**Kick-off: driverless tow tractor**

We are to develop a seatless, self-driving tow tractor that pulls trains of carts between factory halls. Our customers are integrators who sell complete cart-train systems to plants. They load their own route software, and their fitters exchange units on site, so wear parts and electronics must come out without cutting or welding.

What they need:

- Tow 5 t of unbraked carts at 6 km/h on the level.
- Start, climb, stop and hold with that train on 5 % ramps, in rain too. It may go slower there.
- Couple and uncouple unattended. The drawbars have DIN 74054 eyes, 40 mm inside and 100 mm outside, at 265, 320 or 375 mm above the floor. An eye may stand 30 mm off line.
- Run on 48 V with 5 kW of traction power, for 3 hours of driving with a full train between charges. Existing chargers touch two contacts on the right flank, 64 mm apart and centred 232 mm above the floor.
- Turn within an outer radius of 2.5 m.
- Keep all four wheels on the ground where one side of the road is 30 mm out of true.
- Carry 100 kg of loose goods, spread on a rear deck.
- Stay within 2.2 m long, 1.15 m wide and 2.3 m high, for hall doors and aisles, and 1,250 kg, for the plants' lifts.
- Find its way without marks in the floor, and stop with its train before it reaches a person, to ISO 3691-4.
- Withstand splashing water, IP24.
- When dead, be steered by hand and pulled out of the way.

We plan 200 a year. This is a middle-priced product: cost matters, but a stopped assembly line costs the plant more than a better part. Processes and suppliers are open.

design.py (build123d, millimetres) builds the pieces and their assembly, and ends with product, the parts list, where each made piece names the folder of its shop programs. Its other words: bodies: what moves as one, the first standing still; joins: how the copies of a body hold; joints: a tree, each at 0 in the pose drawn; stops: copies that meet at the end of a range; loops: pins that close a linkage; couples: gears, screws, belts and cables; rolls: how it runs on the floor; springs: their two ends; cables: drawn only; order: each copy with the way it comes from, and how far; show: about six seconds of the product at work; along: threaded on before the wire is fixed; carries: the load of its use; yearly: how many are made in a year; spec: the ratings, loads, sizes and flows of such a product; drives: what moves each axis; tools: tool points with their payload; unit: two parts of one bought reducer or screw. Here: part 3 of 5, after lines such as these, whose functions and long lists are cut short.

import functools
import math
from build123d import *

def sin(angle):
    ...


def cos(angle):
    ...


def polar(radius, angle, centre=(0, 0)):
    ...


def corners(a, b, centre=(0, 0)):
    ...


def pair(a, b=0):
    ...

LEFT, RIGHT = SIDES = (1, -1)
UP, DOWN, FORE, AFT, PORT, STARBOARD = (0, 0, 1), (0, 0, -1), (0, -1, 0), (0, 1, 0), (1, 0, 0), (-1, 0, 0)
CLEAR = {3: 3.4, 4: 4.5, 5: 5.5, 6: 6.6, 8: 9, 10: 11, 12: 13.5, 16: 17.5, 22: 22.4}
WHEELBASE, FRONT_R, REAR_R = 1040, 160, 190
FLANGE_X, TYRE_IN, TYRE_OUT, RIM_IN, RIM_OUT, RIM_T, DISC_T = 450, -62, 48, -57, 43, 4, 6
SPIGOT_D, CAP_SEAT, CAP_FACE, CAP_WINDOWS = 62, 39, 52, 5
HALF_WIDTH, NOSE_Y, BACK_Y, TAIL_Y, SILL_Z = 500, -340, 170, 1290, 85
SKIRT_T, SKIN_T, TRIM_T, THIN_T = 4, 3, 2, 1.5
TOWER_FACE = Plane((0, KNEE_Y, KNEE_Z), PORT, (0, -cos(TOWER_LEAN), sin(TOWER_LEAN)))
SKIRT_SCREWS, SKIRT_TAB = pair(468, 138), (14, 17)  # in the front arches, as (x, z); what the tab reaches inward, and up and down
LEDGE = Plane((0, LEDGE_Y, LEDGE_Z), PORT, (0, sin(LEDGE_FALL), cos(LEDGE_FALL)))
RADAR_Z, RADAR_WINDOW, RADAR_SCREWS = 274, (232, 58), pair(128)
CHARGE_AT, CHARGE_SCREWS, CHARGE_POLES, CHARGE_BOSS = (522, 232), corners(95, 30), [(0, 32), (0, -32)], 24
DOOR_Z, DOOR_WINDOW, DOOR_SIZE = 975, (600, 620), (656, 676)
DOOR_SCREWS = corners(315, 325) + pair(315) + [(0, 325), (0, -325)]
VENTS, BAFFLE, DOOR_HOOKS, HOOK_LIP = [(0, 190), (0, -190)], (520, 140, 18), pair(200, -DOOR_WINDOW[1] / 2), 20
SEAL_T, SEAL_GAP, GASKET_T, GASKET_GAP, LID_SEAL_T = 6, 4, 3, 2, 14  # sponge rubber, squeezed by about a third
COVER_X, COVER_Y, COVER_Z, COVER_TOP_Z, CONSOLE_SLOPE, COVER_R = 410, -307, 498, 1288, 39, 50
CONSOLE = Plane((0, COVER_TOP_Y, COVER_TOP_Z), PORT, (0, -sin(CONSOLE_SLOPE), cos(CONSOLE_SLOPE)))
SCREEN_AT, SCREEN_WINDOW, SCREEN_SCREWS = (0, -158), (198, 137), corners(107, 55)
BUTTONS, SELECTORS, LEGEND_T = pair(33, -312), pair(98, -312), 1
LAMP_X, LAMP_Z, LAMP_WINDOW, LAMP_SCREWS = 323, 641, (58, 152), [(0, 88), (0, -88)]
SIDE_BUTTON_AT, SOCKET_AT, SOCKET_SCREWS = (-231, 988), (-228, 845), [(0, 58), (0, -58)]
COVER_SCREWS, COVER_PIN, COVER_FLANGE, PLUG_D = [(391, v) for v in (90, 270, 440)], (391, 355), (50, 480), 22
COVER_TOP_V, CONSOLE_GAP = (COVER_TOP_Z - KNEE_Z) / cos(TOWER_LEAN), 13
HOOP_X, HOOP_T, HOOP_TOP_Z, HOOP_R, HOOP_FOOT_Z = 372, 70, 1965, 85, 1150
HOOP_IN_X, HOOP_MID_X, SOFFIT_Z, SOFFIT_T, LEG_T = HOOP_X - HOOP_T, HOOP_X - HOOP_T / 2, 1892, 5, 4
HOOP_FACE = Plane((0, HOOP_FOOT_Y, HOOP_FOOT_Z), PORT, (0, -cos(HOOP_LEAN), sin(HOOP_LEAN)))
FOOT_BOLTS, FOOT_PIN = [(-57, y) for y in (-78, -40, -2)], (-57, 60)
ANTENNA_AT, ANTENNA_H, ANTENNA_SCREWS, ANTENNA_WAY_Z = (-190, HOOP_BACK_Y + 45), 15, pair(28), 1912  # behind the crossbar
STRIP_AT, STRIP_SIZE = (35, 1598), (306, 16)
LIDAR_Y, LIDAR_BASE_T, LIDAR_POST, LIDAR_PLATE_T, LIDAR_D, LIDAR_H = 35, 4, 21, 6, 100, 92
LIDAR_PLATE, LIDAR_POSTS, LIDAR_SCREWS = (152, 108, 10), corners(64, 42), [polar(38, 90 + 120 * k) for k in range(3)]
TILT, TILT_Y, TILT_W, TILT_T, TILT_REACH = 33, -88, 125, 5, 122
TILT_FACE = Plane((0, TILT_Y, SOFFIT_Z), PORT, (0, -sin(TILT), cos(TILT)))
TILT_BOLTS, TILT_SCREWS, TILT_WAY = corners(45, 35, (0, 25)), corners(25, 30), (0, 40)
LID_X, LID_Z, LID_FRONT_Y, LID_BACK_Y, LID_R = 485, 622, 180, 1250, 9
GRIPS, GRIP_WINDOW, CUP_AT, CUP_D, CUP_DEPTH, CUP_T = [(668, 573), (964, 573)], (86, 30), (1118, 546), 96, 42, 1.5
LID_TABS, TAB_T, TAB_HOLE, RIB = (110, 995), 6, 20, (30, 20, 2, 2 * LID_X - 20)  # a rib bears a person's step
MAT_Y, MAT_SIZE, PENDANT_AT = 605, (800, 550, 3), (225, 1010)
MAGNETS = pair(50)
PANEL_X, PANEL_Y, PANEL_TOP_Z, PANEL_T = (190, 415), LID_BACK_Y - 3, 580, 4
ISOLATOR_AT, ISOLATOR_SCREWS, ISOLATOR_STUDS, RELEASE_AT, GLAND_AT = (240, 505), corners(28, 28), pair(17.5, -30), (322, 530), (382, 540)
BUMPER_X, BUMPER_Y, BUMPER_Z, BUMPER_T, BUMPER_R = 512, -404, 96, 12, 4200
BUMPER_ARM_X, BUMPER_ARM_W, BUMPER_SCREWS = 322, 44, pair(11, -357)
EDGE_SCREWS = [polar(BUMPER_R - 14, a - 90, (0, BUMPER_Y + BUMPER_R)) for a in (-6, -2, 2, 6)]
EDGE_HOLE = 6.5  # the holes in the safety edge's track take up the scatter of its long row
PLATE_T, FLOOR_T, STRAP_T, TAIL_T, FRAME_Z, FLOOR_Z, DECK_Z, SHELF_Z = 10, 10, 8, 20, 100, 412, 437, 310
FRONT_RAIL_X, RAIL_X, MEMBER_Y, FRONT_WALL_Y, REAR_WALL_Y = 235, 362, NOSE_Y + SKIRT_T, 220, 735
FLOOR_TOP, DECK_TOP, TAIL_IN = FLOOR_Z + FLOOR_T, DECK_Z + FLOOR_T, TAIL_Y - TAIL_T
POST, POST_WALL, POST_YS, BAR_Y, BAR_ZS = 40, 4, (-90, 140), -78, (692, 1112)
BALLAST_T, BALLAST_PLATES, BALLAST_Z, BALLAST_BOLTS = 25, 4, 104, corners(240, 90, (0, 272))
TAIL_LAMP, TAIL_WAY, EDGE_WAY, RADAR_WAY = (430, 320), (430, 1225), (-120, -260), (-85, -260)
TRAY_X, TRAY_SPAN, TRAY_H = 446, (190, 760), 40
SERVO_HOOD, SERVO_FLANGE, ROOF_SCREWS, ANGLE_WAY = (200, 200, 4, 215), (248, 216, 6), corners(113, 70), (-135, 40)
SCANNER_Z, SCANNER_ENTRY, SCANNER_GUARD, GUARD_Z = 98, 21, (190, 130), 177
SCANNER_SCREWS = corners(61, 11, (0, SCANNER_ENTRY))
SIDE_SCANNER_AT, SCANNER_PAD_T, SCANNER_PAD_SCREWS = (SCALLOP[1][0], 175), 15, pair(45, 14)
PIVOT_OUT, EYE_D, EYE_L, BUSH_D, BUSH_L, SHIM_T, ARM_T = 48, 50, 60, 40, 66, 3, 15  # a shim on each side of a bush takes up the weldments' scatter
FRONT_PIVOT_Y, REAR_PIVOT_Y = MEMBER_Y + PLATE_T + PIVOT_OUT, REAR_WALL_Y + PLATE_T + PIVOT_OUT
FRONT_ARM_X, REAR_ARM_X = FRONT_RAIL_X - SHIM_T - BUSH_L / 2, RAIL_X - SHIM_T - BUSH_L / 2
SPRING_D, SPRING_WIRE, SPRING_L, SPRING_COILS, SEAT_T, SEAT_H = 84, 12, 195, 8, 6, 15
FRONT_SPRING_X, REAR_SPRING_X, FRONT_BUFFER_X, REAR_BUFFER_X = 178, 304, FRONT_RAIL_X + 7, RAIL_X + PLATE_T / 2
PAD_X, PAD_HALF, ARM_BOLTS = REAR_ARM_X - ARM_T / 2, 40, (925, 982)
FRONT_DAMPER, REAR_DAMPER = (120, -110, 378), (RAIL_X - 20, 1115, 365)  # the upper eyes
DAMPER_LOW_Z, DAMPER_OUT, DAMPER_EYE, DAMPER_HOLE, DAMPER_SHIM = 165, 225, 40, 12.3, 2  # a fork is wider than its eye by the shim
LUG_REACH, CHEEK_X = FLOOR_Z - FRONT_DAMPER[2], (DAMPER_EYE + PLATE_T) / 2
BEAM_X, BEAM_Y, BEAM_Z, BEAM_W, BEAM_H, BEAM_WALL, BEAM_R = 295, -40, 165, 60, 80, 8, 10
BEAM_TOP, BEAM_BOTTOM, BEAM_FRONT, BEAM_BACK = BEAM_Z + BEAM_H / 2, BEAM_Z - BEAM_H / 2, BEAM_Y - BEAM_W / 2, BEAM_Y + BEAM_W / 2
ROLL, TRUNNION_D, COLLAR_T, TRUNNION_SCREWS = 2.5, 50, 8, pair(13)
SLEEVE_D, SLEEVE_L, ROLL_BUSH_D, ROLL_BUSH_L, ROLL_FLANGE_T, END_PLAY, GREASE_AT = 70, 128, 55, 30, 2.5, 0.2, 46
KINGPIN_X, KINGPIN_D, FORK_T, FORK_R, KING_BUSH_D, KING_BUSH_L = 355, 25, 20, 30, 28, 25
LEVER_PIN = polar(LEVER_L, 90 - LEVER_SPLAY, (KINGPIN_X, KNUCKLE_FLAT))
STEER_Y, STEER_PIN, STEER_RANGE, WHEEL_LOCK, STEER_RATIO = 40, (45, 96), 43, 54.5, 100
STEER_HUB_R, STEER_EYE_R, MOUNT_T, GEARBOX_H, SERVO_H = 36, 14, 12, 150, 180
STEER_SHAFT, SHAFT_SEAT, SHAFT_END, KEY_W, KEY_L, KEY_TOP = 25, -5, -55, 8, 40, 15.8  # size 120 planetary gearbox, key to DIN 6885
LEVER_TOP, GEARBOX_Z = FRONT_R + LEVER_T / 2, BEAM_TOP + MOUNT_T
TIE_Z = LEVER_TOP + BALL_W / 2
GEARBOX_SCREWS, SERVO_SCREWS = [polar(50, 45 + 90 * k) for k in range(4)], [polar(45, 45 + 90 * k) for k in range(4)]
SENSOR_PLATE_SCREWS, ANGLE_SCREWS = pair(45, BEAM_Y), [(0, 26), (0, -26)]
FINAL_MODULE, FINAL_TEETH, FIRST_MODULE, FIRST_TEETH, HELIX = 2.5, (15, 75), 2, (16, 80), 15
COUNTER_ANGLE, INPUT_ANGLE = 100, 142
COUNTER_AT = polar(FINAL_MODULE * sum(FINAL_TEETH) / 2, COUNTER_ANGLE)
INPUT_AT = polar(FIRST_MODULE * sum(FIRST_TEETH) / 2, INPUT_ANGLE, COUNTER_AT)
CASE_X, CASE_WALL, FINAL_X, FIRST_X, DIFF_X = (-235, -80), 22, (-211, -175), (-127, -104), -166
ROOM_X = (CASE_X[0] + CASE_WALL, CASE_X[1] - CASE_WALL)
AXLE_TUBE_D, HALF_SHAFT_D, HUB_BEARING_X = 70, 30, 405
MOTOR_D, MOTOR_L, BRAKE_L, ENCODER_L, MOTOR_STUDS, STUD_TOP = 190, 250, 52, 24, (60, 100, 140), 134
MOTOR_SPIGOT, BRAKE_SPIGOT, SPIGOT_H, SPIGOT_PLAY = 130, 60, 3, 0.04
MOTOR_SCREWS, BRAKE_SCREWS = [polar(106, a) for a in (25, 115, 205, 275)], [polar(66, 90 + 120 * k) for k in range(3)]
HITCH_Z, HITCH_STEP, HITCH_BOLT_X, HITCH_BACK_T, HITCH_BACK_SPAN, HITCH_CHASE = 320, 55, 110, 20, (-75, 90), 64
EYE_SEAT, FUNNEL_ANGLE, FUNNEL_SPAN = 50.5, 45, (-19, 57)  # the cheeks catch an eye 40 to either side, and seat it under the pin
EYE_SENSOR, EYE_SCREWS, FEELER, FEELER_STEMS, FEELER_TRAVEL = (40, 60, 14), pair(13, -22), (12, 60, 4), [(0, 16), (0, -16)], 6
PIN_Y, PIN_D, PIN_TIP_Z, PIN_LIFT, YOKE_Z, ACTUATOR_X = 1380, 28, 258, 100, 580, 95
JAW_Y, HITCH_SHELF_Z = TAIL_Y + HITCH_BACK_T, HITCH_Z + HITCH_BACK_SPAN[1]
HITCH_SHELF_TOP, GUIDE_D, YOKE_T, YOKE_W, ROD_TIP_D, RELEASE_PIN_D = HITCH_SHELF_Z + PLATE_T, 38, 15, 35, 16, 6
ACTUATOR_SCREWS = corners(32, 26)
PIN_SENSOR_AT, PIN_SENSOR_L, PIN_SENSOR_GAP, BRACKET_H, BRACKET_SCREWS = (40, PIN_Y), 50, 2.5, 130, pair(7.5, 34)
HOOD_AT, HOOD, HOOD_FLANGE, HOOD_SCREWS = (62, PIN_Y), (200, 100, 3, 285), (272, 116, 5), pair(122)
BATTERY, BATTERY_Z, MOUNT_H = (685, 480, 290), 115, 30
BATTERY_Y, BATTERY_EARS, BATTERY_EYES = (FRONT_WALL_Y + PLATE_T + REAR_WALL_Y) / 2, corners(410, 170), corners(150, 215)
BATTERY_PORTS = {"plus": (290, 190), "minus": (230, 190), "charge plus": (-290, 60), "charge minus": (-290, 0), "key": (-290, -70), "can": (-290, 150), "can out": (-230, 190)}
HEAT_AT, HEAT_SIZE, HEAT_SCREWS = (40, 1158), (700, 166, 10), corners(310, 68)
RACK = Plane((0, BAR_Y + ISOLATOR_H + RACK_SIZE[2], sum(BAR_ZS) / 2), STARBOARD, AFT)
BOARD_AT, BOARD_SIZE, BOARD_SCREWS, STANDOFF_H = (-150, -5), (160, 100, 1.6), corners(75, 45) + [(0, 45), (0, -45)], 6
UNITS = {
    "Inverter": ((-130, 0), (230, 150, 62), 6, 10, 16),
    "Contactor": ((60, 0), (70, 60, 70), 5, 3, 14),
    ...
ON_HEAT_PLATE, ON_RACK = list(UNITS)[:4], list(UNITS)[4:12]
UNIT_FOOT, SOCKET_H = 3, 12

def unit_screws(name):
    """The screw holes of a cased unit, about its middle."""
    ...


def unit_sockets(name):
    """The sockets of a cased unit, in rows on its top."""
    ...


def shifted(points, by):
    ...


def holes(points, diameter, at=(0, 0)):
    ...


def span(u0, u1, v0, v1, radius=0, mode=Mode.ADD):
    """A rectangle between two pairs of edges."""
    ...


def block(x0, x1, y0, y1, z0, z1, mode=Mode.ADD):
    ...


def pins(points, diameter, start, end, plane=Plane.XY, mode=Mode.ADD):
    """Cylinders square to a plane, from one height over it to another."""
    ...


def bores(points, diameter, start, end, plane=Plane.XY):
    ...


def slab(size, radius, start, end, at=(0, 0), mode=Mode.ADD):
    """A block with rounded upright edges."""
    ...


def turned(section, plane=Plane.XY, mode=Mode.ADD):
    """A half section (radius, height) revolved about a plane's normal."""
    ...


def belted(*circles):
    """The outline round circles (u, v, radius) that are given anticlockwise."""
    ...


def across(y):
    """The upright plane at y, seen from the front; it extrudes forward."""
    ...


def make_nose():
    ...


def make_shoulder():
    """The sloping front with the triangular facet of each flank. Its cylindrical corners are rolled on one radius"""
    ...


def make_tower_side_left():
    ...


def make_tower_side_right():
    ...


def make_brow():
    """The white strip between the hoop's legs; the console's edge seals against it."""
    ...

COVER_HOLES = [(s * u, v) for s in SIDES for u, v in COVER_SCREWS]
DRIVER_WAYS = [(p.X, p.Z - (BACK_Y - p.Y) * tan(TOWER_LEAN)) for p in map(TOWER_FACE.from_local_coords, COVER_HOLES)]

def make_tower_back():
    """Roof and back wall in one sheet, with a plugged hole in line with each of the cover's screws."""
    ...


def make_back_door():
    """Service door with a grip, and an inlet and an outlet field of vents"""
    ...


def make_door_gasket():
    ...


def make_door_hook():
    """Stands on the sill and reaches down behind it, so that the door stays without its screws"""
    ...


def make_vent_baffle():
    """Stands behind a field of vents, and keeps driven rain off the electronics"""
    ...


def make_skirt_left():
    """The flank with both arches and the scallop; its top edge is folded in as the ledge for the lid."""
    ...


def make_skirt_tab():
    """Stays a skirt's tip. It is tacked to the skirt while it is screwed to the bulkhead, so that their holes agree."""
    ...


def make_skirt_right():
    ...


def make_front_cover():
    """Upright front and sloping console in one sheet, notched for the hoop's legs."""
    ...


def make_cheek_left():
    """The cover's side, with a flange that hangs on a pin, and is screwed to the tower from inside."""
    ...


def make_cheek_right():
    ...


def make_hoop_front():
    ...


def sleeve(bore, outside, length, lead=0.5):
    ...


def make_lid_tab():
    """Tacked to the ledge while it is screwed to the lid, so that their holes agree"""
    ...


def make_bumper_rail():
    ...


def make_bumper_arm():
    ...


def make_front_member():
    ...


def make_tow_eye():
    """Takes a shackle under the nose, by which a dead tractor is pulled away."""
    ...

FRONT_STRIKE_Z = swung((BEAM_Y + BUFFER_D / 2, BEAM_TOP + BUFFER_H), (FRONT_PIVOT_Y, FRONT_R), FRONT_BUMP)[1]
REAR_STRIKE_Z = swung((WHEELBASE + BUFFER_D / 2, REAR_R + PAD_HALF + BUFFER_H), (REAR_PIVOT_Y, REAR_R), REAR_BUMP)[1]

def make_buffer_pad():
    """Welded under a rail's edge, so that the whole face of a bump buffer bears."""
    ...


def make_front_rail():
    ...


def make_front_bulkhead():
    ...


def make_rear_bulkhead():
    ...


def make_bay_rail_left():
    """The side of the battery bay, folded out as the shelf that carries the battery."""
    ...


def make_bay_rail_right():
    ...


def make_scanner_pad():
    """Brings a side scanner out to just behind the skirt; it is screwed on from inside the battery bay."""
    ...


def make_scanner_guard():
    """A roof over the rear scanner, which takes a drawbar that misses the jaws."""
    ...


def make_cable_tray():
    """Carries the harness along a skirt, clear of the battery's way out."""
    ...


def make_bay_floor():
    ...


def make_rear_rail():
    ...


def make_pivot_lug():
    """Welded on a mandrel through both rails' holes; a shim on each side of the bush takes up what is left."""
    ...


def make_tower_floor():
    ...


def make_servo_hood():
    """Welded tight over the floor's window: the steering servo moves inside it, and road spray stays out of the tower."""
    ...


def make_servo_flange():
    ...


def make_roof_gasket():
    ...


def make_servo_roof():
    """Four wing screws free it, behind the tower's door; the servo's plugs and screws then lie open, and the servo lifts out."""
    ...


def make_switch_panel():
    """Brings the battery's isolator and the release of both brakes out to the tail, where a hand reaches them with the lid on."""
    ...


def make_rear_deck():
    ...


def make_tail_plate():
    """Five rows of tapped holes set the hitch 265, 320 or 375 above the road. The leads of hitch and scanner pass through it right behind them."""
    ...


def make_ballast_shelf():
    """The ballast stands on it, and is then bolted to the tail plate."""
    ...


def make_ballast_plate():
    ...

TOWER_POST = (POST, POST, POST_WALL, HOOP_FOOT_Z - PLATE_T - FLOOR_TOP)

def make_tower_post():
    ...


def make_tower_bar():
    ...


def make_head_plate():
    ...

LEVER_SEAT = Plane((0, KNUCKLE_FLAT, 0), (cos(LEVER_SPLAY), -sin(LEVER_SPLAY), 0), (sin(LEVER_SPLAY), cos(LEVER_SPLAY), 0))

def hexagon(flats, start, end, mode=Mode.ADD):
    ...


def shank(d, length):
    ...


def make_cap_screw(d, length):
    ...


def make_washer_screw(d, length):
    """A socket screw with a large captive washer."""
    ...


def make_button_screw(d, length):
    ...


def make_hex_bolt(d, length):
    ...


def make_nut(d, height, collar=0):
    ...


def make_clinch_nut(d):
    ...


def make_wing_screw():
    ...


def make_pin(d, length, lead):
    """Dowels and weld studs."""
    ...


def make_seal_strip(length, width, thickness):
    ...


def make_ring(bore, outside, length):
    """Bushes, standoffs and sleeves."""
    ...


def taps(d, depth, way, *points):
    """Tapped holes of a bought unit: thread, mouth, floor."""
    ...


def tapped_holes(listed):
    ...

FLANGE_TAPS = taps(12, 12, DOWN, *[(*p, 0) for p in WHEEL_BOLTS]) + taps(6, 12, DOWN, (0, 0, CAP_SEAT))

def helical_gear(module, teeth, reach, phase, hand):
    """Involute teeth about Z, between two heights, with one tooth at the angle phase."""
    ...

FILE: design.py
def make_differential():
    (a, b), (c, d) = ROOM_X, FINAL_X
    with BuildPart() as cage:
        turned([(15.1, a - 15), (20, a - 15), (20, a), (24, a), (24, c), (60, c), (60, d), (46, d), (46, DIFF_X + 35), (24, DIFF_X + 35), (24, b), (20, b), (20, b + 15), (15.1, b + 15)])
        helical_gear(FINAL_MODULE, FINAL_TEETH[1], FINAL_X, COUNTER_ANGLE, 1)
        bores([(0, 0)], 30.2, c, d)
        bores([(0, 0)], 74, DIFF_X - 30, DIFF_X + 30)
        block(-22, 22, -50, 50, DIFF_X - 6, DIFF_X + 26, Mode.SUBTRACT)
        pins([(0, DIFF_X)], 14, -42, 42, Plane.YZ)
        for s in SIDES:
            turned([(0, 17), (12, 17), (21, 29), (0, 29)], Plane((0, 0, DIFF_X), z_dir=(s, 0, 0)))
    return cage.part


def make_countershaft():
    a, b = ROOM_X
    with BuildPart() as shaft:
        turned([(0, a - 14), (12.5, a - 14), (12.5, a), (15, a), (15, b), (12.5, b), (12.5, b + 14), (0, b + 14)])
        helical_gear(FINAL_MODULE, FINAL_TEETH[0], FINAL_X, COUNTER_ANGLE + 180 + 180 / FINAL_TEETH[0], -1)
        helical_gear(FIRST_MODULE, FIRST_TEETH[1], FIRST_X, INPUT_ANGLE, -1)
    return shaft.part


def make_input_shaft():
    a, b = ROOM_X
    with BuildPart() as shaft:
        turned([(0, a - 14), (10, a - 14), (10, a), (12.5, a), (12.5, b), (10, b), (10, CASE_X[1] - 1), (0, CASE_X[1] - 1)])
        helical_gear(FIRST_MODULE, FIRST_TEETH[0], FIRST_X, INPUT_ANGLE + 180 + 180 / FIRST_TEETH[0], 1)
        hexagon(14.1, CASE_X[1] - 26, CASE_X[1], Mode.SUBTRACT)  # the motor's spline
    return shaft.part


def make_half_shaft(side):
    """From its wheel flange at z = 0 to its side gear in the differential."""
    centre, seat, r = side * DIFF_X - FLANGE_X, HUB_BEARING_X - FLANGE_X, HALF_SHAFT_D / 2
    with BuildPart() as shaft:
        turned([(0, CAP_SEAT), (14, CAP_SEAT), (14, 8), (SPIGOT_D / 2 - 1, 8), (SPIGOT_D / 2 - 0.05, 7), (SPIGOT_D / 2 - 0.05, 0), (64, 0), (64, -12), (22, -12), (22, seat + 17), (17.5, seat + 17),
                (17.5, seat - 3), (r, seat - 8), (r, centre + 29.8), (30, centre + 29.8), (30, centre + 22.4), (16, centre + 12), (0, centre + 12)])
        tapped_holes(FLANGE_TAPS)
    return shaft.part


MOTOR_TAPS = taps(8, 16, DOWN, *[(*p, MOTOR_L) for p in BRAKE_SCREWS])


def make_motor_housing():
    """One spigot centres it in the transaxle, another centres the brake on it."""
    r, front, back, end = MOTOR_D / 2, MOTOR_SPIGOT / 2, BRAKE_SPIGOT / 2, MOTOR_L + SPIGOT_H
    with BuildPart() as motor:
        turned([(14, -SPIGOT_H), (front - 0.5, -SPIGOT_H), (front, 0.5 - SPIGOT_H), (front, 0), (118, 0), (118, 12), (r, 12), (r, MOTOR_L), (back, MOTOR_L), (back, end - 0.5), (back - 0.5, end),
                (20, end), (20, MOTOR_L), (14, MOTOR_L), (14, MOTOR_L - 5), (26, MOTOR_L - 5), (26, MOTOR_L - 20), (82, MOTOR_L - 20), (82, 20), (26, 20), (26, 5), (14, 5)])
        with PolarLocations(r, 18, 120, 315), Locations((0, 0, MOTOR_L / 2)):
            Box(14, 14, MOTOR_L - 60, mode=Mode.SUBTRACT)
        block(-30, 30, r - 8, STUD_TOP - 18, MOTOR_STUDS[0] - 25, MOTOR_STUDS[-1] + 25)
        pins([(0, z) for z in MOTOR_STUDS], 16, -STUD_TOP, 18 - STUD_TOP, Plane.XZ)
        bores(MOTOR_SCREWS, CLEAR[10], 0, 12)
        tapped_holes(MOTOR_TAPS)
    return motor.part


def make_motor_stator():
    with BuildPart() as stator:
        turned([(56, 28), (74, 28), (74, 55), (82, 55), (82, MOTOR_L - 55), (74, MOTOR_L - 55), (74, MOTOR_L - 28), (56, MOTOR_L - 28), (56, MOTOR_L - 55), (50.5, MOTOR_L - 55), (50.5, 55), (56, 55)])
    return stator.part


def make_motor_rotor():
    with BuildPart() as rotor:
        turned([(0, 0), (12.5, 0), (12.5, 20), (16, 20), (16, 45), (46, 45), (50, 55), (50, MOTOR_L - 55), (46, MOTOR_L - 45), (16, MOTOR_L - 45), (16, MOTOR_L - 20), (12.5, MOTOR_L - 20),
                (12.5, MOTOR_L), (5, MOTOR_L), (5, MOTOR_L + BRAKE_L + 16), (0, MOTOR_L + BRAKE_L + 16)])
        hexagon(14, -24, 0)
        hexagon(20, MOTOR_L, MOTOR_L + 22)
    return rotor.part


ENCODER_SCREWS, ENCODER_LOCK_Z, TETHER_T, RELEASE_ARM = pair(36), 9, 1, 125
ENCODER_TAPS = taps(3, 5.5, AFT, (0, -10, ENCODER_LOCK_Z))
BRAKE_TAPS = taps(4, 10, DOWN, *[(*p, BRAKE_L) for p in ENCODER_SCREWS])


def make_brake_body():
    """Flange, two sprung armatures and their coils, with the release lever and the abutment for its cable."""
    with BuildPart() as brake:
        turned([(18, 0), (76, 0), (76, BRAKE_L), (18, BRAKE_L), (18, 16), (57, 16), (57, 6), (18, 6)])
        bores([(0, 0)], BRAKE_SPIGOT + SPIGOT_PLAY, 0, SPIGOT_H + 0.5)
        for low, high in ((14, 26), (BRAKE_L - 6, BRAKE_L)):
            block(-88, -70, -10, 10, low, high)
            block(-88, -76, -10, RELEASE_ARM + 8, low, high)
        bores(BRAKE_SCREWS, CLEAR[8], 0, BRAKE_L)
        tapped_holes(BRAKE_TAPS)
    return brake.part


def make_brake_disc():
    with BuildPart() as disc:
        pins([(0, 0)], 110, 6.15, 15.85)
        pins([(0, 0)], 33, 2, 22)
        hexagon(20.05, 0, 22, Mode.SUBTRACT)
    return disc.part


def make_encoder():
    """It rides on the shaft, and a spring tether keeps it from turning."""
    with BuildPart() as encoder:
        with BuildSketch():
            SlotOverall(84, 20)
            holes(ENCODER_SCREWS, CLEAR[4])
        extrude(amount=TETHER_T)
        pins([(0, 0)], 56, TETHER_T, ENCODER_L)
        bores([(0, 0)], 20.1, 0, 18)
        bores([(0, ENCODER_LOCK_Z)], 5, 0, 30, Plane.XZ)  # way to the hub's set screw
    return encoder.part


def make_encoder_hub():
    with BuildPart() as hub:
        turned([(r, z + 1) for r, z in sleeve(10.02, 20, 16)])
        tapped_holes(ENCODER_TAPS)
    return hub.part


# ---------------------------------------------------------------- steering gear and hitch drive

GEARBOX_TAPS = taps(10, 21, UP, *[(*p, 0) for p in GEARBOX_SCREWS]) + taps(6, 15, DOWN, *[(*p, GEARBOX_H) for p in SERVO_SCREWS])
SERVO_SHAFT, CLAMP_Z = 18.98, GEARBOX_H - 14
INPUT_TAPS = taps(5, 8, PORT, (-17, 0, CLAMP_Z))
SHAFT_TAPS = taps(10, 22, UP, (0, 0, SHAFT_END))


def make_gearbox_case():
    with BuildPart() as case:
        turned([(0, -4), (40, -4), (40, 0), (57.5, 0), (57.5, GEARBOX_H - 24), (0, GEARBOX_H - 24)])
        slab((84, 84), 8, GEARBOX_H - 24, GEARBOX_H)
        turned([(0, -4), (17.55, -4), (17.55, 30), (47, 30), (47, 118), (17.05, 118), (17.05, GEARBOX_H - 3), (35, GEARBOX_H - 3), (35, GEARBOX_H), (0, GEARBOX_H)], mode=Mode.SUBTRACT)
        bores([(0, CLAMP_Z)], 8, -60, 0, Plane.YZ)  # way to the hub's set screw
        tapped_holes(GEARBOX_TAPS)
    return case.part


def make_gearbox_output():
    key_z = (SHAFT_SEAT + SHAFT_END) / 2
    with BuildPart() as output:
        turned([(0, SHAFT_END), (12, SHAFT_END), (STEER_SHAFT / 2 - 0.01, SHAFT_END + 0.5), (STEER_SHAFT / 2 - 0.01, SHAFT_SEAT), (17.5, SHAFT_SEAT), (17.5, 30.1), (44, 30.1), (44, 58), (0, 58)])
        block(10, KEY_TOP - 0.3, 0.02 - KEY_W / 2, KEY_W / 2 - 0.02, key_z - KEY_L / 2, key_z + KEY_L / 2)
        pins([polar(27, 120 * k) for k in range(3)], 38, 58, 114)
        tapped_holes(SHAFT_TAPS)
    return output.part


def make_gearbox_input():
    with BuildPart() as sun:
        turned([(0, 59), (7.5, 59), (7.5, 115), (20, 115), (20, 117.9), (17, 117.9), (17, GEARBOX_H - 5), (9.5, GEARBOX_H - 5), (9.5, GEARBOX_H - 27), (0, GEARBOX_H - 27)])
        block(0, 12.3, -3, 3, GEARBOX_H - 27, GEARBOX_H, Mode.SUBTRACT)
        tapped_holes(INPUT_TAPS)
    return sun.part


SERVO_SOCKETS, SERVO_SOCKET_Z, SERVO_LEVER_H, SERVO_RELEASE = [(-52, -18), (-52, 18)], 150, 10, (0, -26)


def make_servo_stator():
    """Brake and encoder are in its upper end; the brake's release lever lies on top, and its two angled sockets point up."""
    with BuildPart() as stator:
        slab((80, 80), 6, 0, SERVO_H)
        pins([(0, 0)], 69.96, -2.8, 0)
        bores([polar(49, 45 + 90 * k) for k in range(4)], 21, 8, SERVO_H)
        bores(SERVO_SCREWS, CLEAR[6], 0, 8)
        bores([(0, 0)], 19.1, -3, 112)
        bores([(0, 0)], 47, 16, 96)
        pins(SERVO_SOCKETS, 18, SERVO_SOCKET_Z - 36, SERVO_SOCKET_Z)
        pins([(y, SERVO_SOCKET_Z - 26) for _, y in SERVO_SOCKETS], 14, -52, -36, Plane.YZ)
        slab((14, 60), 5, SERVO_H, SERVO_H + SERVO_LEVER_H, (0, -6))
    return stator.part


def make_servo_rotor():
    with BuildPart() as rotor:
        pins([(0, 0)], SERVO_SHAFT, -25, 110)
        block(0, 12, -2.98, 2.98, -24, -6)  # key
        pins([(0, 0)], 46, 16.1, 95.9)
    return rotor.part


MAGNET_STUD = 30


def make_angle_magnet():
    """Its stud also draws the arm's hub against the shaft's shoulder."""
    with BuildPart() as magnet:
        turned(shank(10, MAGNET_STUD) + [(18, 0), (18, 4), (0, 4)])
        hexagon(17, 4, 9)
    return magnet.part

def make_angle_sensor():
    with BuildPart() as sensor:
        with BuildSketch():
            SlotOverall(64, 18, rotation=90)
            holes(ANGLE_SCREWS, CLEAR[4])
        extrude(amount=3)
        pins([(0, 0)], 38, 0, 14)
    return sensor.part


ACTUATOR_H = YOKE_Z - HITCH_SHELF_TOP


def make_actuator_body():
    with BuildPart() as body:
        slab((78, 66), 5, 0, 6)
        slab((50, 60), 10, 6, 40)
        pins([(0, 0)], 40, 40, ACTUATOR_H - 8)
        pins([(36, 0)], 36, 20, ACTUATOR_H - 20)
        bores([(0, 0)], 22.1, 24, ACTUATOR_H)
        bores(ACTUATOR_SCREWS, CLEAR[6], 0, 6)
    return body.part


def make_actuator_rod():
    with BuildPart() as rod:
        pins([(0, 0)], 22, 24, ACTUATOR_H)
        pins([(0, 0)], ROD_TIP_D, ACTUATOR_H, ACTUATOR_H + YOKE_T)
        bores([(0, ACTUATOR_H + YOKE_T / 2)], RELEASE_PIN_D + 1, -ROD_TIP_D, ROD_TIP_D, Plane.XZ)
    return rod.part


FEELER_COLLAR = (9, 11)


def make_eye_sensor():
    """A sealed plunger switch in the throat of the V; the steel round it doesn't affect it."""
    with BuildPart() as sensor:
        slab(EYE_SENSOR[:2], 3, 0, EYE_SENSOR[2])
        bores(EYE_SCREWS, CLEAR[5], 0, 8)
        bores(EYE_SCREWS, 9.5, 8, EYE_SENSOR[2])
        bores(FEELER_STEMS, 10.1, FEELER_COLLAR[0] - FEELER_TRAVEL, FEELER_COLLAR[1])
        bores(FEELER_STEMS, 6.1, FEELER_COLLAR[1], EYE_SENSOR[2])
    return sensor.part


def make_eye_feeler():
    """The switch's sprung bar. A seated eye presses it in by 4.7 at any height between the jaws; it switches at 3, and the cheeks take the blow."""
    back = EYE_SENSOR[2] + FEELER_TRAVEL
    with BuildPart() as feeler:
        slab(FEELER[:2], 3, back, back + FEELER[2])
        pins(FEELER_STEMS, 6, FEELER_COLLAR[1], back)
        pins(FEELER_STEMS, 10, *FEELER_COLLAR)
    return feeler.part


def make_pin_sensor():
    with BuildPart() as sensor:
        turned(shank(12, PIN_SENSOR_L) + [(0, 0)])
    return sensor.part


# ---------------------------------------------------------------- battery and cased electrics

EAR_Z = SHELF_Z + MOUNT_H - BATTERY_Z


def make_battery():
    length, width, height = BATTERY
    with BuildPart() as pack:
        slab((length - 6, width - 6), 12, 0, height - 25)
        slab((length, width), 14, height - 25, height)
        for x, y in BATTERY_EARS:
            block(math.copysign(length / 2 - 5, x), x + math.copysign(22, x), y - 30, y + 30, EAR_Z, EAR_Z + 6)
        bores(BATTERY_EARS, CLEAR[8], EAR_Z, EAR_Z + 6)
        with GridLocations(100, 0, 5, 1), Locations((0, -20, height)):
            Box(60, 320, 6, mode=Mode.SUBTRACT)
        pins(BATTERY_PORTS.values(), 26, height, height + 15)
        for x, y in BATTERY_EYES:  # lifting eyes
            with BuildSketch(across(y)):
                belted((x, height + 26, 22), (x - 28, height, 0), (x + 28, height, 0))
                holes([(x, height + 26)], 26)
            extrude(amount=4, both=True)
    return pack.part


@functools.cache
def make_unit(name):
    """A bought case on a foot plate, with its keyed sockets and, where it runs warm, its fins."""
    _, (length, width, height), screw, _, socket = UNITS[name]
    with BuildPart() as unit:
        slab((length + 4 * screw + 6, width), 4, 0, UNIT_FOOT)
        slab((length, width), 20 if name == "Contactor" else 5, UNIT_FOOT, height)
        bores(unit_screws(name), CLEAR[screw], 0, UNIT_FOOT)
        pins(unit_sockets(name), socket, height, height + SOCKET_H)
        if name in ("Inverter", "Computer", "Steering drive", "Converter 24 V", "Converter 12 V"):
            with GridLocations(14, 0, int(length / 14) - 1, 1), Locations((0, 18, height)):
                Box(8, width - 34, 28, mode=Mode.SUBTRACT)
        elif name in ("Safety controller", "Fuse box"):
            free = unit_sockets(name)[-1][1] + socket
            with GridLocations(22.5, 0, int(length / 22.5) - 1, 1):
                with Locations((0, (free + width / 2) / 2, height)):
                    Box(2, width / 2 - free, 8, mode=Mode.SUBTRACT)
    return unit.part


ISOLATOR_TAPS, ISOLATOR_TOP = taps(5, 10, DOWN, *[(*p, 0) for p in ISOLATOR_SCREWS]), 47


def make_isolator():
    """Screwed on behind its panel, with the knob through it and two studs on top."""
    with BuildPart() as switch:
        slab((70, 70), 5, -55, 0)
        pins([(0, 0)], 50, 0, 10)
        slab((12, 46), 4, 10, 32)
        pins(ISOLATOR_STUDS, 16, -ISOLATOR_TOP, -30, Plane.XZ)
        tapped_holes(ISOLATOR_TAPS)
    return switch.part


def make_release_handle():
    with BuildPart() as handle:
        add(make_button([(15, 0), (15, 5), (5, 5), (5, 30), (0, 30)]))
        pins([(0, 32)], 16, -32, 32, Plane.YZ)
    return handle.part


SCANNER_EYE_Y, SCANNER_BAND = 54, (42, 70)


def make_scanner():
    """Its system plug goes in at the back or at the base."""
    low, high = SCANNER_BAND
    with BuildPart() as scanner:
        block(-72, 72, 0, 6, 0, low)
        block(-50, 50, 0, SCANNER_EYE_Y, 0, low)
        turned([(0, 0), (50, 0), (50, low), (36, low), (36, high), (42, high), (41, high + 5), (0, high + 5)], Plane((0, SCANNER_EYE_Y, 0)))
        bores(SCANNER_SCREWS, CLEAR[6], -6, 0, Plane.XZ)
    return scanner.part


ANTENNA_STUB = 10


def make_antenna():
    with BuildPart() as puck:
        turned([(0, -ANTENNA_STUB), (6, -ANTENNA_STUB), (6, 0), (40, 0), (40, 9), (35, ANTENNA_H), (0, ANTENNA_H)])
        bores(ANTENNA_SCREWS, CLEAR[4], 0, 6)
        bores(ANTENNA_SCREWS, 8, 6, ANTENNA_H)
    return puck.part


def make_horn():
    with BuildPart() as horn:
        block(-12, 12, -12, 40, 0, 3)
        block(-12, 12, 37, 40, 0, 70)
        turned([(0, 0), (18, 0), (20, 16), (46, 20), (46, 26), (30, 32), (0, 34)], Plane((0, 40, 58), z_dir=AFT))
        bores([(0, 0)], CLEAR[8], 0, 3)
    return horn.part


# ---------------------------------------------------------------- lamps, controls and sensors; the panel's face is at z = 0


def bezel(size, radius, height, slope, behind, depth):
    slab(size, radius, 0, height)
    chamfer(edges().group_by(Axis.Z)[-1], slope)
    slab((behind[0] - 1, behind[1] - 1), 4, -depth, 0)


LENS, LAMP_TAPS = (52, 148), taps(4, 9, UP, *[(*p, 0) for p in LAMP_SCREWS])
PANE, RADAR_TAPS = (212, 52), taps(4, 7.5, UP, *[(*p, 0) for p in RADAR_SCREWS])
GLASS, SCREEN_TAPS = (184, 122), taps(4, 6.5, UP, *[(*p, 0) for p in SCREEN_SCREWS])


def make_lamp_body():
    with BuildPart() as lamp:
        bezel((82, 200), 12, 14, 4, LAMP_WINDOW, 20)
        slab(LENS, 6, 4, 14, mode=Mode.SUBTRACT)
        tapped_holes(LAMP_TAPS)
    return lamp.part


@functools.cache
def make_pane(size, radius, start, end):
    with BuildPart() as pane:
        slab(size, radius, start, end)
    return pane.part


def make_radar_body():
    with BuildPart() as radar:
        bezel((282, 78), 8, 9, 3, RADAR_WINDOW, 28)
        slab((PANE[0] + 24, PANE[1] + 18), 5, 9, 14)
        slab(PANE, 3, 3, 14, mode=Mode.SUBTRACT)
        tapped_holes(RADAR_TAPS)
    return radar.part


def make_screen_body():
    with BuildPart() as screen:
        bezel((234, 168), 8, 9, 2, SCREEN_WINDOW, 32)
        slab(GLASS, 2, 4, 9, mode=Mode.SUBTRACT)
        tapped_holes(SCREEN_TAPS)
    return screen.part


BUTTON_BACK = 42


def make_button(head):
    """A 22 mm panel control with a head of that section."""
    with BuildPart() as button:
        turned([(0, -BUTTON_BACK), (9, -BUTTON_BACK), (9, -16), (11, -16), (11, 0)] + head)
    return button.part


PUSH_HEAD = [(17, 0), (17, 8), (15, 11), (12, 11), (12, 9), (11, 9), (11, 12), (0, 13)]
SIDE_HEAD = [(31, 0), (31, 5), (28, 9), (21, 9), (21, 4), (19, 4), (19, 10), (12, 13), (0, 14)]
STOP_HEAD = [(15, 0), (15, 10), (11, 10), (11, 20), (20, 20), (20, 28), (14, 33), (0, 35)]


def make_legend_plate():
    with BuildPart() as plate:
        slab((46, 54), 4, 0, LEGEND_T, (0, 8))
        bores([(0, 0)], CLEAR[22], 0, LEGEND_T)
    return plate.part


def make_selector():
    with BuildPart() as selector:
        add(make_button(PUSH_HEAD))
        slab((7, 28), 3, 8, 30)
    return selector.part


def make_socket_panel():
    """Key switch above, service socket below."""
    with BuildPart() as plate:
        slab((46, 138), 12, 0, 5)
        slab((29, 91), 4, -22, 0)
        pins([(0, 24)], 26, 5, 11)
        pins([(0, -18)], 22, 5, 20)
        bores(SOCKET_SCREWS, CLEAR[4], 0, 5)
    return plate.part


def make_pendant():
    with BuildPart() as pendant:
        slab((190, 92), 24, 0, 58)
        fillet(edges().group_by(Axis.Z)[-1], 12)
        turned([(0, 58), (12, 58), (12, 68), (20, 68), (20, 76), (13, 81), (0, 82)], Plane((-52, 0, 0)))
        turned([(0, 58), (18, 58), (7, 70), (7, 84), (11, 88), (11, 96), (0, 99)], Plane((8, 0, 0)))
        pins([(58, 18), (58, -18)], 20, 56, 62)
        bores(MAGNETS, 40.1, 0, 6)
    return pendant.part


def make_magnet():
    with BuildPart() as magnet:
        pins([(0, 0)], 40, 0, 6)
    return magnet.part


def make_grommet(bore, hole, wall):
    """Without a bore it is a blanking plug."""
    r, s = bore / 2, hole / 2
    with BuildPart() as grommet:
        turned([(r, -wall - 2), (s + 0.5, -wall - 2), (s + 0.8, -wall), (s, -wall), (s, 0), (s + 3, 0), (s + 2, 3), (r, 3)])
    return grommet.part


def make_gland():
    with BuildPart() as gland:
        turned(shank(12, 8) + [(6, 5.5), (8.4, 5.5), (8.4, 16), (6, 22), (0, 22)])
        hexagon(15, 0, 3.5)
        bores([(0, 0)], 6.5, -8, 22)
    return gland.part


def make_grip():
    a, b = GRIP_WINDOW
    with BuildPart() as grip:
        slab((a + 12, b + 10), 5, 0, 2)
        slab((a - 0.4, b - 0.4), 3, -20, 0)
        with BuildSketch(Plane.YZ):
            Polygon((b / 2 + 0.5, -THIN_T), (b / 2 - 0.2, -THIN_T - 4), (0.2 - b / 2, -THIN_T - 4), (-b / 2 - 0.5, -THIN_T), align=None)
        extrude(amount=12, both=True)
        slab((a - 3.4, b - 3.4), 2, -18.5, 2, mode=Mode.SUBTRACT)
    return grip.part


def make_light_strip():
    with BuildPart() as strip:
        with BuildSketch():
            SlotOverall(*STRIP_SIZE, rotation=90)
        extrude(amount=SKIN_T + 2)
        slab((STRIP_SIZE[1] + 18, STRIP_SIZE[0] + 18), 4, -10, 0)
    return strip.part


LIDAR_TAPS = taps(6, 9, UP, *[(*p, 0) for p in LIDAR_SCREWS])
LIDAR_BAND = (22, LIDAR_H - 5)


def make_lidar_body():
    r, (low, high) = LIDAR_D / 2, LIDAR_BAND
    with BuildPart() as lidar:
        turned([(0, -12), (8, -12), (8, 0), (r + 2, 0), (r + 2, low - 2), (r, low), (r - 3, low), (r - 3, high), (r, high), (r, LIDAR_H - 2), (r - 2, LIDAR_H), (0, LIDAR_H)])
        tapped_holes(LIDAR_TAPS)
    return lidar.part


NEAR_TAPS = taps(4, 8, DOWN, *[(*p, 0) for p in TILT_SCREWS])


def make_near_lidar():
    with BuildPart() as lidar:
        turned([(0, 0), (56, 0), (56, -8), (54, -10), (52, -48), (46, -54), (0, -54)])
        slab((100, 60), 10, -50, 0, (0, 30))
        pins([(0, -28)], 14, -72, -60, Plane.XZ)
        tapped_holes(NEAR_TAPS)
    return lidar.part


def make_safety_edge():
    """A rubber contact strip on an aluminium track, bent to the rail."""
    half = math.degrees(math.asin((BUMPER_X + 3) / BUMPER_R))
    with BuildPart() as edge:
        with BuildSketch(Plane((0, 0, 0), (-sin(half), -cos(half), 0), (-cos(half), sin(half), 0))) as section:
            span(BUMPER_R, BUMPER_R + 24, -9, BUMPER_T + 5)
            fillet(section.vertices().group_by(Axis.X)[-1], 11)
            span(BUMPER_R - 24, BUMPER_R, -3, 0)
        revolve(axis=Axis.Z, revolution_arc=2 * half)
        bores(shifted(EDGE_SCREWS, (0, -BUMPER_Y - BUMPER_R)), EDGE_HOLE, -3, 0)
    return edge.part


def make_charge_plate():
    """Each pad's cable is crimped to it, and potted in the boss behind."""
    with BuildPart() as plate:
        slab((222, 122), 16, 0, 12)
        block(-108, 108, -4, 4, 12, 18)
        pins(CHARGE_POLES, 28, -CHARGE_BOSS, 0)
        bores(CHARGE_POLES, 12, -8, 12)
        with BuildSketch(Plane.XY.offset(8)), Locations(*CHARGE_POLES):
            SlotOverall(160, 36)
        extrude(amount=4, mode=Mode.SUBTRACT)
        bores(CHARGE_SCREWS, CLEAR[6], 0, 6)
        bores(CHARGE_SCREWS, 11, 6, 12)
    return plate.part


def make_charge_pad():
    with BuildPart() as pad:
        with BuildSketch():
            SlotOverall(160, 36)
        extrude(amount=7)
        pins([(0, 0)], 12.04, -16, 0)
    return pad.part


# ---------------------------------------------------------------- places


def at(point, way=UP, x_dir=None):
    """A place whose Z points that way."""
    return Plane(origin=point, x_dir=x_dir, z_dir=way).location


def on(base, points, height=0, flip=False):
    """Places on a plane or place, that high over it, facing out or in."""
    base = base.location if isinstance(base, Plane) else base
    return [base * Pos(u, v, height) * Rot(180 * flip, 0, 0) for u, v in points]


def outward(side, x, y, z):
    """A place on a flank, facing out, with its Y up."""
    return at((side * x, y, z), (side, 0, 0), (0, side, 0))


def beside(side, x, thickness):
    """Where a plate that is extruded along +X stands, if its inner face is x from the middle."""
    return Pos(x if side == LEFT else -x - thickness, 0, 0)


def handed(side, x, y, z):
    """A place on the left, or on the right and turned over."""
    return Pos(side * x, y, z) * Rot(0, 90 - 90 * side, 0)


def tie_frames(side):
    """The places of a tie rod's inner and outer end, each with X along the rod."""
    inner, outer = Vector(side * STEER_PIN[0], STEER_Y + STEER_PIN[1], TIE_Z), Vector(side * LEVER_PIN[0], LEVER_PIN[1], TIE_Z)
    return at(inner, UP, outer - inner), at(outer, UP, inner - outer)


ORIGIN = [(0, 0)]
ALONG_X = Rot(0, 90, 0)
AXLE = Pos(0, WHEELBASE, REAR_R)
SHAFT = {name: Pos(0, WHEELBASE + y, REAR_R + z) * Plane.YZ.location for name, (y, z) in (("final", (0, 0)), ("counter", COUNTER_AT), ("input", INPUT_AT))}
MOTOR = SHAFT["input"] * Pos(0, 0, CASE_X[1])
BRAKE = MOTOR * Pos(0, 0, MOTOR_L)
SPINDLES = [outward(s, KINGPIN_X, 0, FRONT_R) for s in SIDES]
FRONT_WHEELS, REAR_WHEELS = ([outward(s, FLANGE_X, y, z) for s in SIDES] for y, z in ((0, FRONT_R), (WHEELBASE, REAR_R)))
PIVOTS = [(s, x, y, z) for x, y, z in ((FRONT_ARM_X, FRONT_PIVOT_Y, FRONT_R), (REAR_ARM_X, REAR_PIVOT_Y, REAR_R)) for s in SIDES]
SPRINGS = [(s * x, y, z) for x, y, z in ((FRONT_SPRING_X, BEAM_Y, BEAM_TOP), (REAR_SPRING_X, WHEELBASE, REAR_R + PAD_HALF)) for s in SIDES]
SEATS = [at(p) for p in SPRINGS] + [at((x, y, z + SPRING_L + 2 * SEAT_T), DOWN) for x, y, z in SPRINGS]
DAMPERS = [(s, *eye) for eye in (FRONT_DAMPER, REAR_DAMPER) for s in SIDES]
DAMPER_EYES = [outward(s, x, y, z) for s, x, y, top in DAMPERS for z in (DAMPER_LOW_Z, top)]
LUG_XS = [s * (FRONT_DAMPER[0] + x) for s in SIDES for x in (CHEEK_X, -CHEEK_X - DAMPER_SHIM)]
TRUNNION = at((0, BEAM_FRONT, BEAM_Z), FORE, PORT)
SLEEVE = TRUNNION * Pos(0, 0, COLLAR_T + END_PLAY / 2 + ROLL_FLANGE_T)
KNUCKLES = [handed(s, KINGPIN_X, 0, FRONT_R) for s in SIDES]
LEVER_SEATS = [knuckle * LEVER_SEAT.location for knuckle in KNUCKLES]
TIE_ENDS = [place for s in SIDES for place in tie_frames(s)]
GEARBOX = Pos(0, STEER_Y, GEARBOX_Z)
SERVO = GEARBOX * Pos(0, 0, GEARBOX_H)
SKIRT_TABS = [at((x, FRONT_WALL_Y, z), FORE, (s, 0, 0)) for s, (x, z) in zip(SIDES, SKIRT_SCREWS)]
SERVO_RIM = Pos(0, STEER_Y, FLOOR_TOP + SERVO_HOOD[3])
SERVO_ROOF = SERVO_RIM * Pos(0, 0, SERVO_FLANGE[2] + GASKET_GAP)
LAMPS = on(across(COVER_Y), pair(LAMP_X, LAMP_Z)) + [at((x, TAIL_Y, z), AFT, STARBOARD) for x, z in pair(*TAIL_LAMP)]
RADAR, SCREEN = on(across(NOSE_Y), [(0, RADAR_Z)])[0], on(CONSOLE, [SCREEN_AT])[0]
BACK_WALL = at((0, BACK_Y, DOOR_Z), AFT, STARBOARD)
DOOR = BACK_WALL * Pos(0, 0, GASKET_GAP)
CHEEK_BUTTONS = [outward(s, COVER_X, *SIDE_BUTTON_AT) for s in SIDES]
CUPS = [outward(s, LID_X - THIN_T - CUP_DEPTH, *CUP_AT) for s in SIDES]
SOCKET_PANEL, CHARGE_PLATE = outward(RIGHT, COVER_X, *SOCKET_AT), outward(RIGHT, HALF_WIDTH, *CHARGE_AT)
STRIPS = [outward(s, HOOP_X - SKIN_T, *STRIP_AT) for s in SIDES]
LIDAR = Pos(0, LIDAR_Y, HOOP_TOP_Z + LIDAR_BASE_T + LIDAR_POST + LIDAR_PLATE_T)
NEAR_LIDAR = on(TILT_FACE, [(0, -TILT_REACH)], -TILT_T)[0]
HITCH_BOLTS = [at((x, JAW_Y, z), AFT) for x, z in corners(HITCH_BOLT_X, HITCH_STEP, (0, HITCH_Z))]
ACTUATOR = Pos(ACTUATOR_X, PIN_Y, HITCH_SHELF_TOP)
HOOD_FOOT = Pos(*HOOD_AT, HITCH_SHELF_TOP + HOOD_FLANGE[2])
JAW_CHEEKS = [Pos(0, PIN_Y, HITCH_Z) * Rot(0, 0, 90 + s * (FUNNEL_ANGLE - 90)) * Pos(0, -s * (EYE_SEAT + PLATE_T / 2), 0) * Rot(90, 0, 0) for s in SIDES]
THROAT, BRACKET = at((0, JAW_Y, HITCH_Z), AFT, STARBOARD), Pos(*PIN_SENSOR_AT, HITCH_SHELF_TOP)
PIN_SENSOR, SCANNER, ANTENNA = Pos(*PIN_SENSOR_AT, YOKE_Z - PIN_SENSOR_GAP), Pos(0, TAIL_Y, SCANNER_Z), Pos(*ANTENNA_AT, HOOP_TOP_Z - ANTENNA_H)
SIDE_SCANNERS = [at((s * (RAIL_X + FLOOR_T + SCANNER_PAD_T), *SIDE_SCANNER_AT), DOWN, (0, s, 0)) for s in SIDES]
ARM_SEATS = [outward(s, PAD_X + ARM_T, y, REAR_R) for s in SIDES for y in ARM_BOLTS]
FOOT_HOLES, FOOT_PINS = ([(s * (HOOP_MID_X + x), y) for s in SIDES for x, y in points] for points in (FOOT_BOLTS, [FOOT_PIN]))
PACK = Pos(0, BATTERY_Y, BATTERY_Z)
HEAT_PLATE = Pos(*HEAT_AT, DECK_TOP + HEAT_SIZE[2])
BOARD = on(RACK, [BOARD_AT], STANDOFF_H)[0]
PENDANT = Pos(*PENDANT_AT, LID_Z)
ISOLATOR, RELEASE, GLAND = (at((x, PANEL_Y, z), AFT, STARBOARD) for x, z in (ISOLATOR_AT, RELEASE_AT, GLAND_AT))
UNIT_AT = {name: on(HEAT_PLATE if name in ON_HEAT_PLATE else RACK if name in ON_RACK else Pos(0, 0, FLOOR_TOP), [UNITS[name][0]])[0] for name in UNITS}


def unit_screw_places(names, thread):
    return [place for name in names if UNITS[name][2] == thread for place in on(UNIT_AT[name], unit_screws(name), UNIT_FOOT)]


def copies_at(places, piece):
    return [place * piece for place in places]


if __name__ == "__main__":
    assembly = Compound(children=[
        Pos(0, BATTERY_Y, FRAME_Z) * make_bay_floor(),  # Bay floor-1
        Pos(0, BATTERY_Y, 0) * make_bay_rail_left(),  # Left bay rail-1
        Pos(0, BATTERY_Y, 0) * make_bay_rail_right(),  # Right bay rail-1
        Pos(0, FRONT_WALL_Y, 0) * make_front_bulkhead(),  # Front bulkhead-1
        Pos(0, REAR_WALL_Y, 0) * make_rear_bulkhead(),  # Rear bulkhead-1
        *copies_at([beside(s, FRONT_RAIL_X, PLATE_T) for s in SIDES], make_front_rail()),  # Front rail
        *copies_at([beside(s, RAIL_X, PLATE_T) for s in SIDES], make_rear_rail()),  # Rear rail
        Pos(0, MEMBER_Y, 0) * make_front_member(),  # Front member-1
        Pos(0, TAIL_IN, 0) * make_tail_plate(),  # Tail plate-1
        Pos() * make_tow_eye(),  # Tow eye-1
        Pos(0, TAIL_Y, GUARD_Z) * make_scanner_guard(),  # Scanner guard-1
        *copies_at(on(Plane.XY, pair(FRONT_BUFFER_X, BEAM_Y), FRONT_STRIKE_Z) + on(Plane.XY, pair(REAR_BUFFER_X, WHEELBASE), REAR_STRIKE_Z), make_buffer_pad()),  # Buffer pad
        *copies_at([Pos(s * (x - BUSH_L / 2 - SHIM_T - PLATE_T / 2), y, z) for s, x, y, z in PIVOTS], make_pivot_lug()),  # Pivot lug
        Pos(0, 0, FLOOR_Z) * make_tower_floor(),  # Tower floor-1
        Pos(0, STEER_Y, FLOOR_TOP + SERVO_HOOD[3] / 2) * make_servo_hood(),  # Servo hood-1
        SERVO_RIM * make_servo_flange(),  # Servo flange-1
        SERVO_ROOF * make_servo_roof(),  # Servo roof-1
        SERVO_ROOF * make_roof_gasket(),  # Roof gasket-1
        *copies_at(on(SERVO_ROOF, ROOF_SCREWS, SKIN_T), make_wing_screw()),  # Roof screw
        Pos(0, 0, DECK_Z) * make_rear_deck(),  # Rear deck-1
        Pos(0, PANEL_Y, 0) * make_switch_panel(),  # Switch panel-1
        Pos(0, TAIL_IN, BALLAST_Z) * make_ballast_shelf(),  # Ballast shelf-1
        *copies_at(on(Plane.XY, pair(BUMPER_ARM_X), BUMPER_Z + BUMPER_T), make_bumper_arm()),  # Bumper arm
        *copies_at([Pos(s * HOOP_MID_X, y, FLOOR_TOP + TOWER_POST[3] / 2) for y in POST_YS for s in SIDES], make_tower_post()),  # Tower post
        *copies_at([Pos(0, BAR_Y, z) for z in BAR_ZS], make_tower_bar()),  # Tower bar
        *copies_at([handed(s, HOOP_MID_X, 0, HOOP_FOOT_Z - PLATE_T / 2) for s in SIDES], make_head_plate()),  # Head plate
        *copies_at(on(Plane.XY, FOOT_PINS, HOOP_FOOT_Z - PLATE_T), make_pin(8, 20, 0.8)),  # Hoop pin
        Pos() * make_nose(),  # Nose-1
        Pos() * make_skirt_left(),  # Left skirt-1
        Pos() * make_skirt_right(),  # Right skirt-1
        Pos() * make_shoulder(),  # Shoulder-1
        Pos() * make_tower_side_left(),  # Left tower side-1
        Pos() * make_tower_side_right(),  # Right tower side-1
        Pos() * make_tower_back(),  # Tower back-1
        Pos() * make_brow(),  # Brow-1
        *copies_at(on(LEDGE, [(s * (LID_X - THIN_T - TAB_T / 2), d) for s in SIDES for d in LID_TABS]), make_lid_tab()),  # Lid tab
        *copies_at(SKIRT_TABS, make_skirt_tab()),  # Skirt tab
        *copies_at([p * Pos(0, 0, SKIRT_T) for p in SKIRT_TABS], make_cap_screw(8, 16)),  # Skirt screw
        *copies_at([Pos(0, sum(TRAY_SPAN) / 2, 0) * Rot(0, 0, a) for a in (0, 180)], make_cable_tray()),  # Cable tray
        DOOR * make_back_door(),  # Back door-1
        *copies_at(on(DOOR, VENTS, 0, True), make_vent_baffle()),  # Vent baffle
        *copies_at(on(DOOR, DOOR_HOOKS), make_door_hook()),  # Door hook
        DOOR * make_door_gasket(),  # Door gasket-1
        *copies_at(on(BACK_WALL, DOOR_SCREWS, -SKIN_T, True), make_clinch_nut(5)),  # Door nut
        *copies_at(on(DOOR, DOOR_SCREWS, THIN_T), make_button_screw(5, 10)),  # Door screw
        *copies_at([at((x, BACK_Y, z), AFT) for x, z in DRIVER_WAYS], make_grommet(0, PLUG_D, SKIN_T)),  # Blanking plug
        at((0, BACK_Y, LID_Z - 1), AFT, STARBOARD) * make_seal_strip(RIB[3], RIB[1], LID_SEAL_T),  # Lid seal-1
        *copies_at([Pos(0, TAIL_IN - k * BALLAST_T, 0) for k in range(BALLAST_PLATES)], make_ballast_plate()),  # Ballast plate
        *copies_at(on(across(TAIL_IN - BALLAST_PLATES * BALLAST_T), BALLAST_BOLTS), make_hex_bolt(16, 120)),  # Ballast bolt

        Pos() * make_front_cover(),  # Front cover-1
        Pos() * make_cheek_left(),  # Left cheek-1
        Pos() * make_cheek_right(),  # Right cheek-1
        *copies_at(on(TOWER_FACE, COVER_HOLES, SKIN_T), make_clinch_nut(6)),  # Cover nut
        *copies_at(on(TOWER_FACE, COVER_HOLES, -SKIN_T, True), make_washer_screw(6, 12)),  # Cover screw
        *copies_at(on(TOWER_FACE, pair(*COVER_PIN), 0, True), make_pin(6, 12, 0.6)),  # Cover pin
        on(TOWER_FACE, [(0, COVER_TOP_V - 4)])[0] * make_seal_strip(2 * (HOOP_IN_X - SEAL_T), 15, SEAL_T),  # Console seal-1

        *copies_at(on(TOWER_FACE, pair((HOOP_X + SEAL_T + COVER_X - SKIN_T) / 2, COVER_TOP_V - 4)), make_seal_strip(COVER_X - SKIN_T - HOOP_X - SEAL_T, 15, SEAL_T)),  # Corner seal
        *copies_at(LAMPS, make_lamp_body()),  # Lamp
        *copies_at(LAMPS, make_pane(LENS, 6, 4, 12)),  # Lamp lens
        *copies_at([p for lamp in LAMPS[:2] for p in on(lamp, LAMP_SCREWS, -SKIN_T, True)], make_cap_screw(4, 10)),  # Lamp screw
        *copies_at([p for lamp in LAMPS[2:] for p in on(lamp, LAMP_SCREWS, -TAIL_T, True)], make_cap_screw(4, 25)),  # Tail lamp screw
        RADAR * make_radar_body(),  # Radar-1
        RADAR * make_pane(PANE, 3, 3, 6),  # Radome-1
        *copies_at(on(RADAR, RADAR_SCREWS, -SKIRT_T, True), make_cap_screw(4, 10)),  # Radar screw
        SCANNER * make_scanner(),  # Rear scanner-1
        *copies_at(SIDE_SCANNERS, make_scanner()),  # Side scanner
        *copies_at([p * Pos(0, SCANNER_EYE_Y, SCANNER_BAND[0]) for p in [SCANNER, *SIDE_SCANNERS]], make_ring(72, 82, SCANNER_BAND[1] - SCANNER_BAND[0])),  # Scanner window
        *copies_at([p * at((x, 6, z), AFT) for p in [SCANNER, *SIDE_SCANNERS] for x, z in SCANNER_SCREWS], make_cap_screw(6, 16)),  # Scanner screw
        *copies_at([beside(s, RAIL_X + FLOOR_T, SCANNER_PAD_T) * Pos(0, *SIDE_SCANNER_AT) for s in SIDES], make_scanner_pad()),  # Scanner pad
        *copies_at([p for s in SIDES for p in on(outward(s, RAIL_X, *SIDE_SCANNER_AT), SCANNER_PAD_SCREWS, 0, True)], make_cap_screw(8, 20)),  # Pad screw
        SCREEN * make_screen_body(),  # Screen-1
        SCREEN * make_pane(GLASS, 2, 4, 6),  # Screen glass-1
        *copies_at(on(SCREEN, SCREEN_SCREWS, -SKIN_T, True), make_cap_screw(4, 8)),  # Screen screw
        *copies_at(on(CONSOLE, BUTTONS + SELECTORS), make_legend_plate()),  # Legend plate
        *copies_at(on(CONSOLE, BUTTONS, LEGEND_T), make_button(PUSH_HEAD)),  # Push button
        *copies_at(on(CONSOLE, SELECTORS, LEGEND_T), make_selector()),  # Selector
        *copies_at(CHEEK_BUTTONS, make_button(SIDE_HEAD)),  # Side button
        *copies_at(CUPS, make_button(STOP_HEAD)),  # Stop button
        *copies_at(on(CONSOLE, BUTTONS + SELECTORS, -SKIN_T, True) + [on(p, ORIGIN, -t, True)[0] for places, t in ((CHEEK_BUTTONS, SKIN_T), (CUPS, CUP_T), ([RELEASE], PANEL_T)) for p in places], make_nut(22, 6)),  # Button nut
        SOCKET_PANEL * make_socket_panel(),  # Socket panel-1
        *copies_at(on(SOCKET_PANEL, SOCKET_SCREWS, -SKIN_T, True), make_clinch_nut(4)),  # Socket nut
        *copies_at(on(SOCKET_PANEL, SOCKET_SCREWS, 5), make_button_screw(4, 10)),  # Socket screw
        CHARGE_PLATE * make_charge_plate(),  # Charge plate-1
        *copies_at(on(CHARGE_PLATE, CHARGE_POLES, 8), make_charge_pad()),  # Charge pad
        *copies_at(on(CHARGE_PLATE, CHARGE_SCREWS, -SKIRT_T, True), make_clinch_nut(6)),  # Charge nut
        *copies_at(on(CHARGE_PLATE, CHARGE_SCREWS, 6), make_cap_screw(6, 16)),  # Charge screw
        Pos(0, 0, BUMPER_Z) * make_bumper_rail(),  # Bumper rail-1
        *copies_at(on(Plane.XY, [p for arm in pair(BUMPER_ARM_X) for p in shifted(BUMPER_SCREWS, arm)], BUMPER_Z, True), make_cap_screw(8, 20)),  # Bumper screw
        Pos(0, BUMPER_Y + BUMPER_R, BUMPER_Z) * make_safety_edge(),  # Safety edge-1
        *copies_at(on(Plane.XY, EDGE_SCREWS, BUMPER_Z - 3, True), make_button_screw(5, 10)),  # Edge screw

        HOOP_FACE.location * make_hoop_front(),  # Hoop front-1
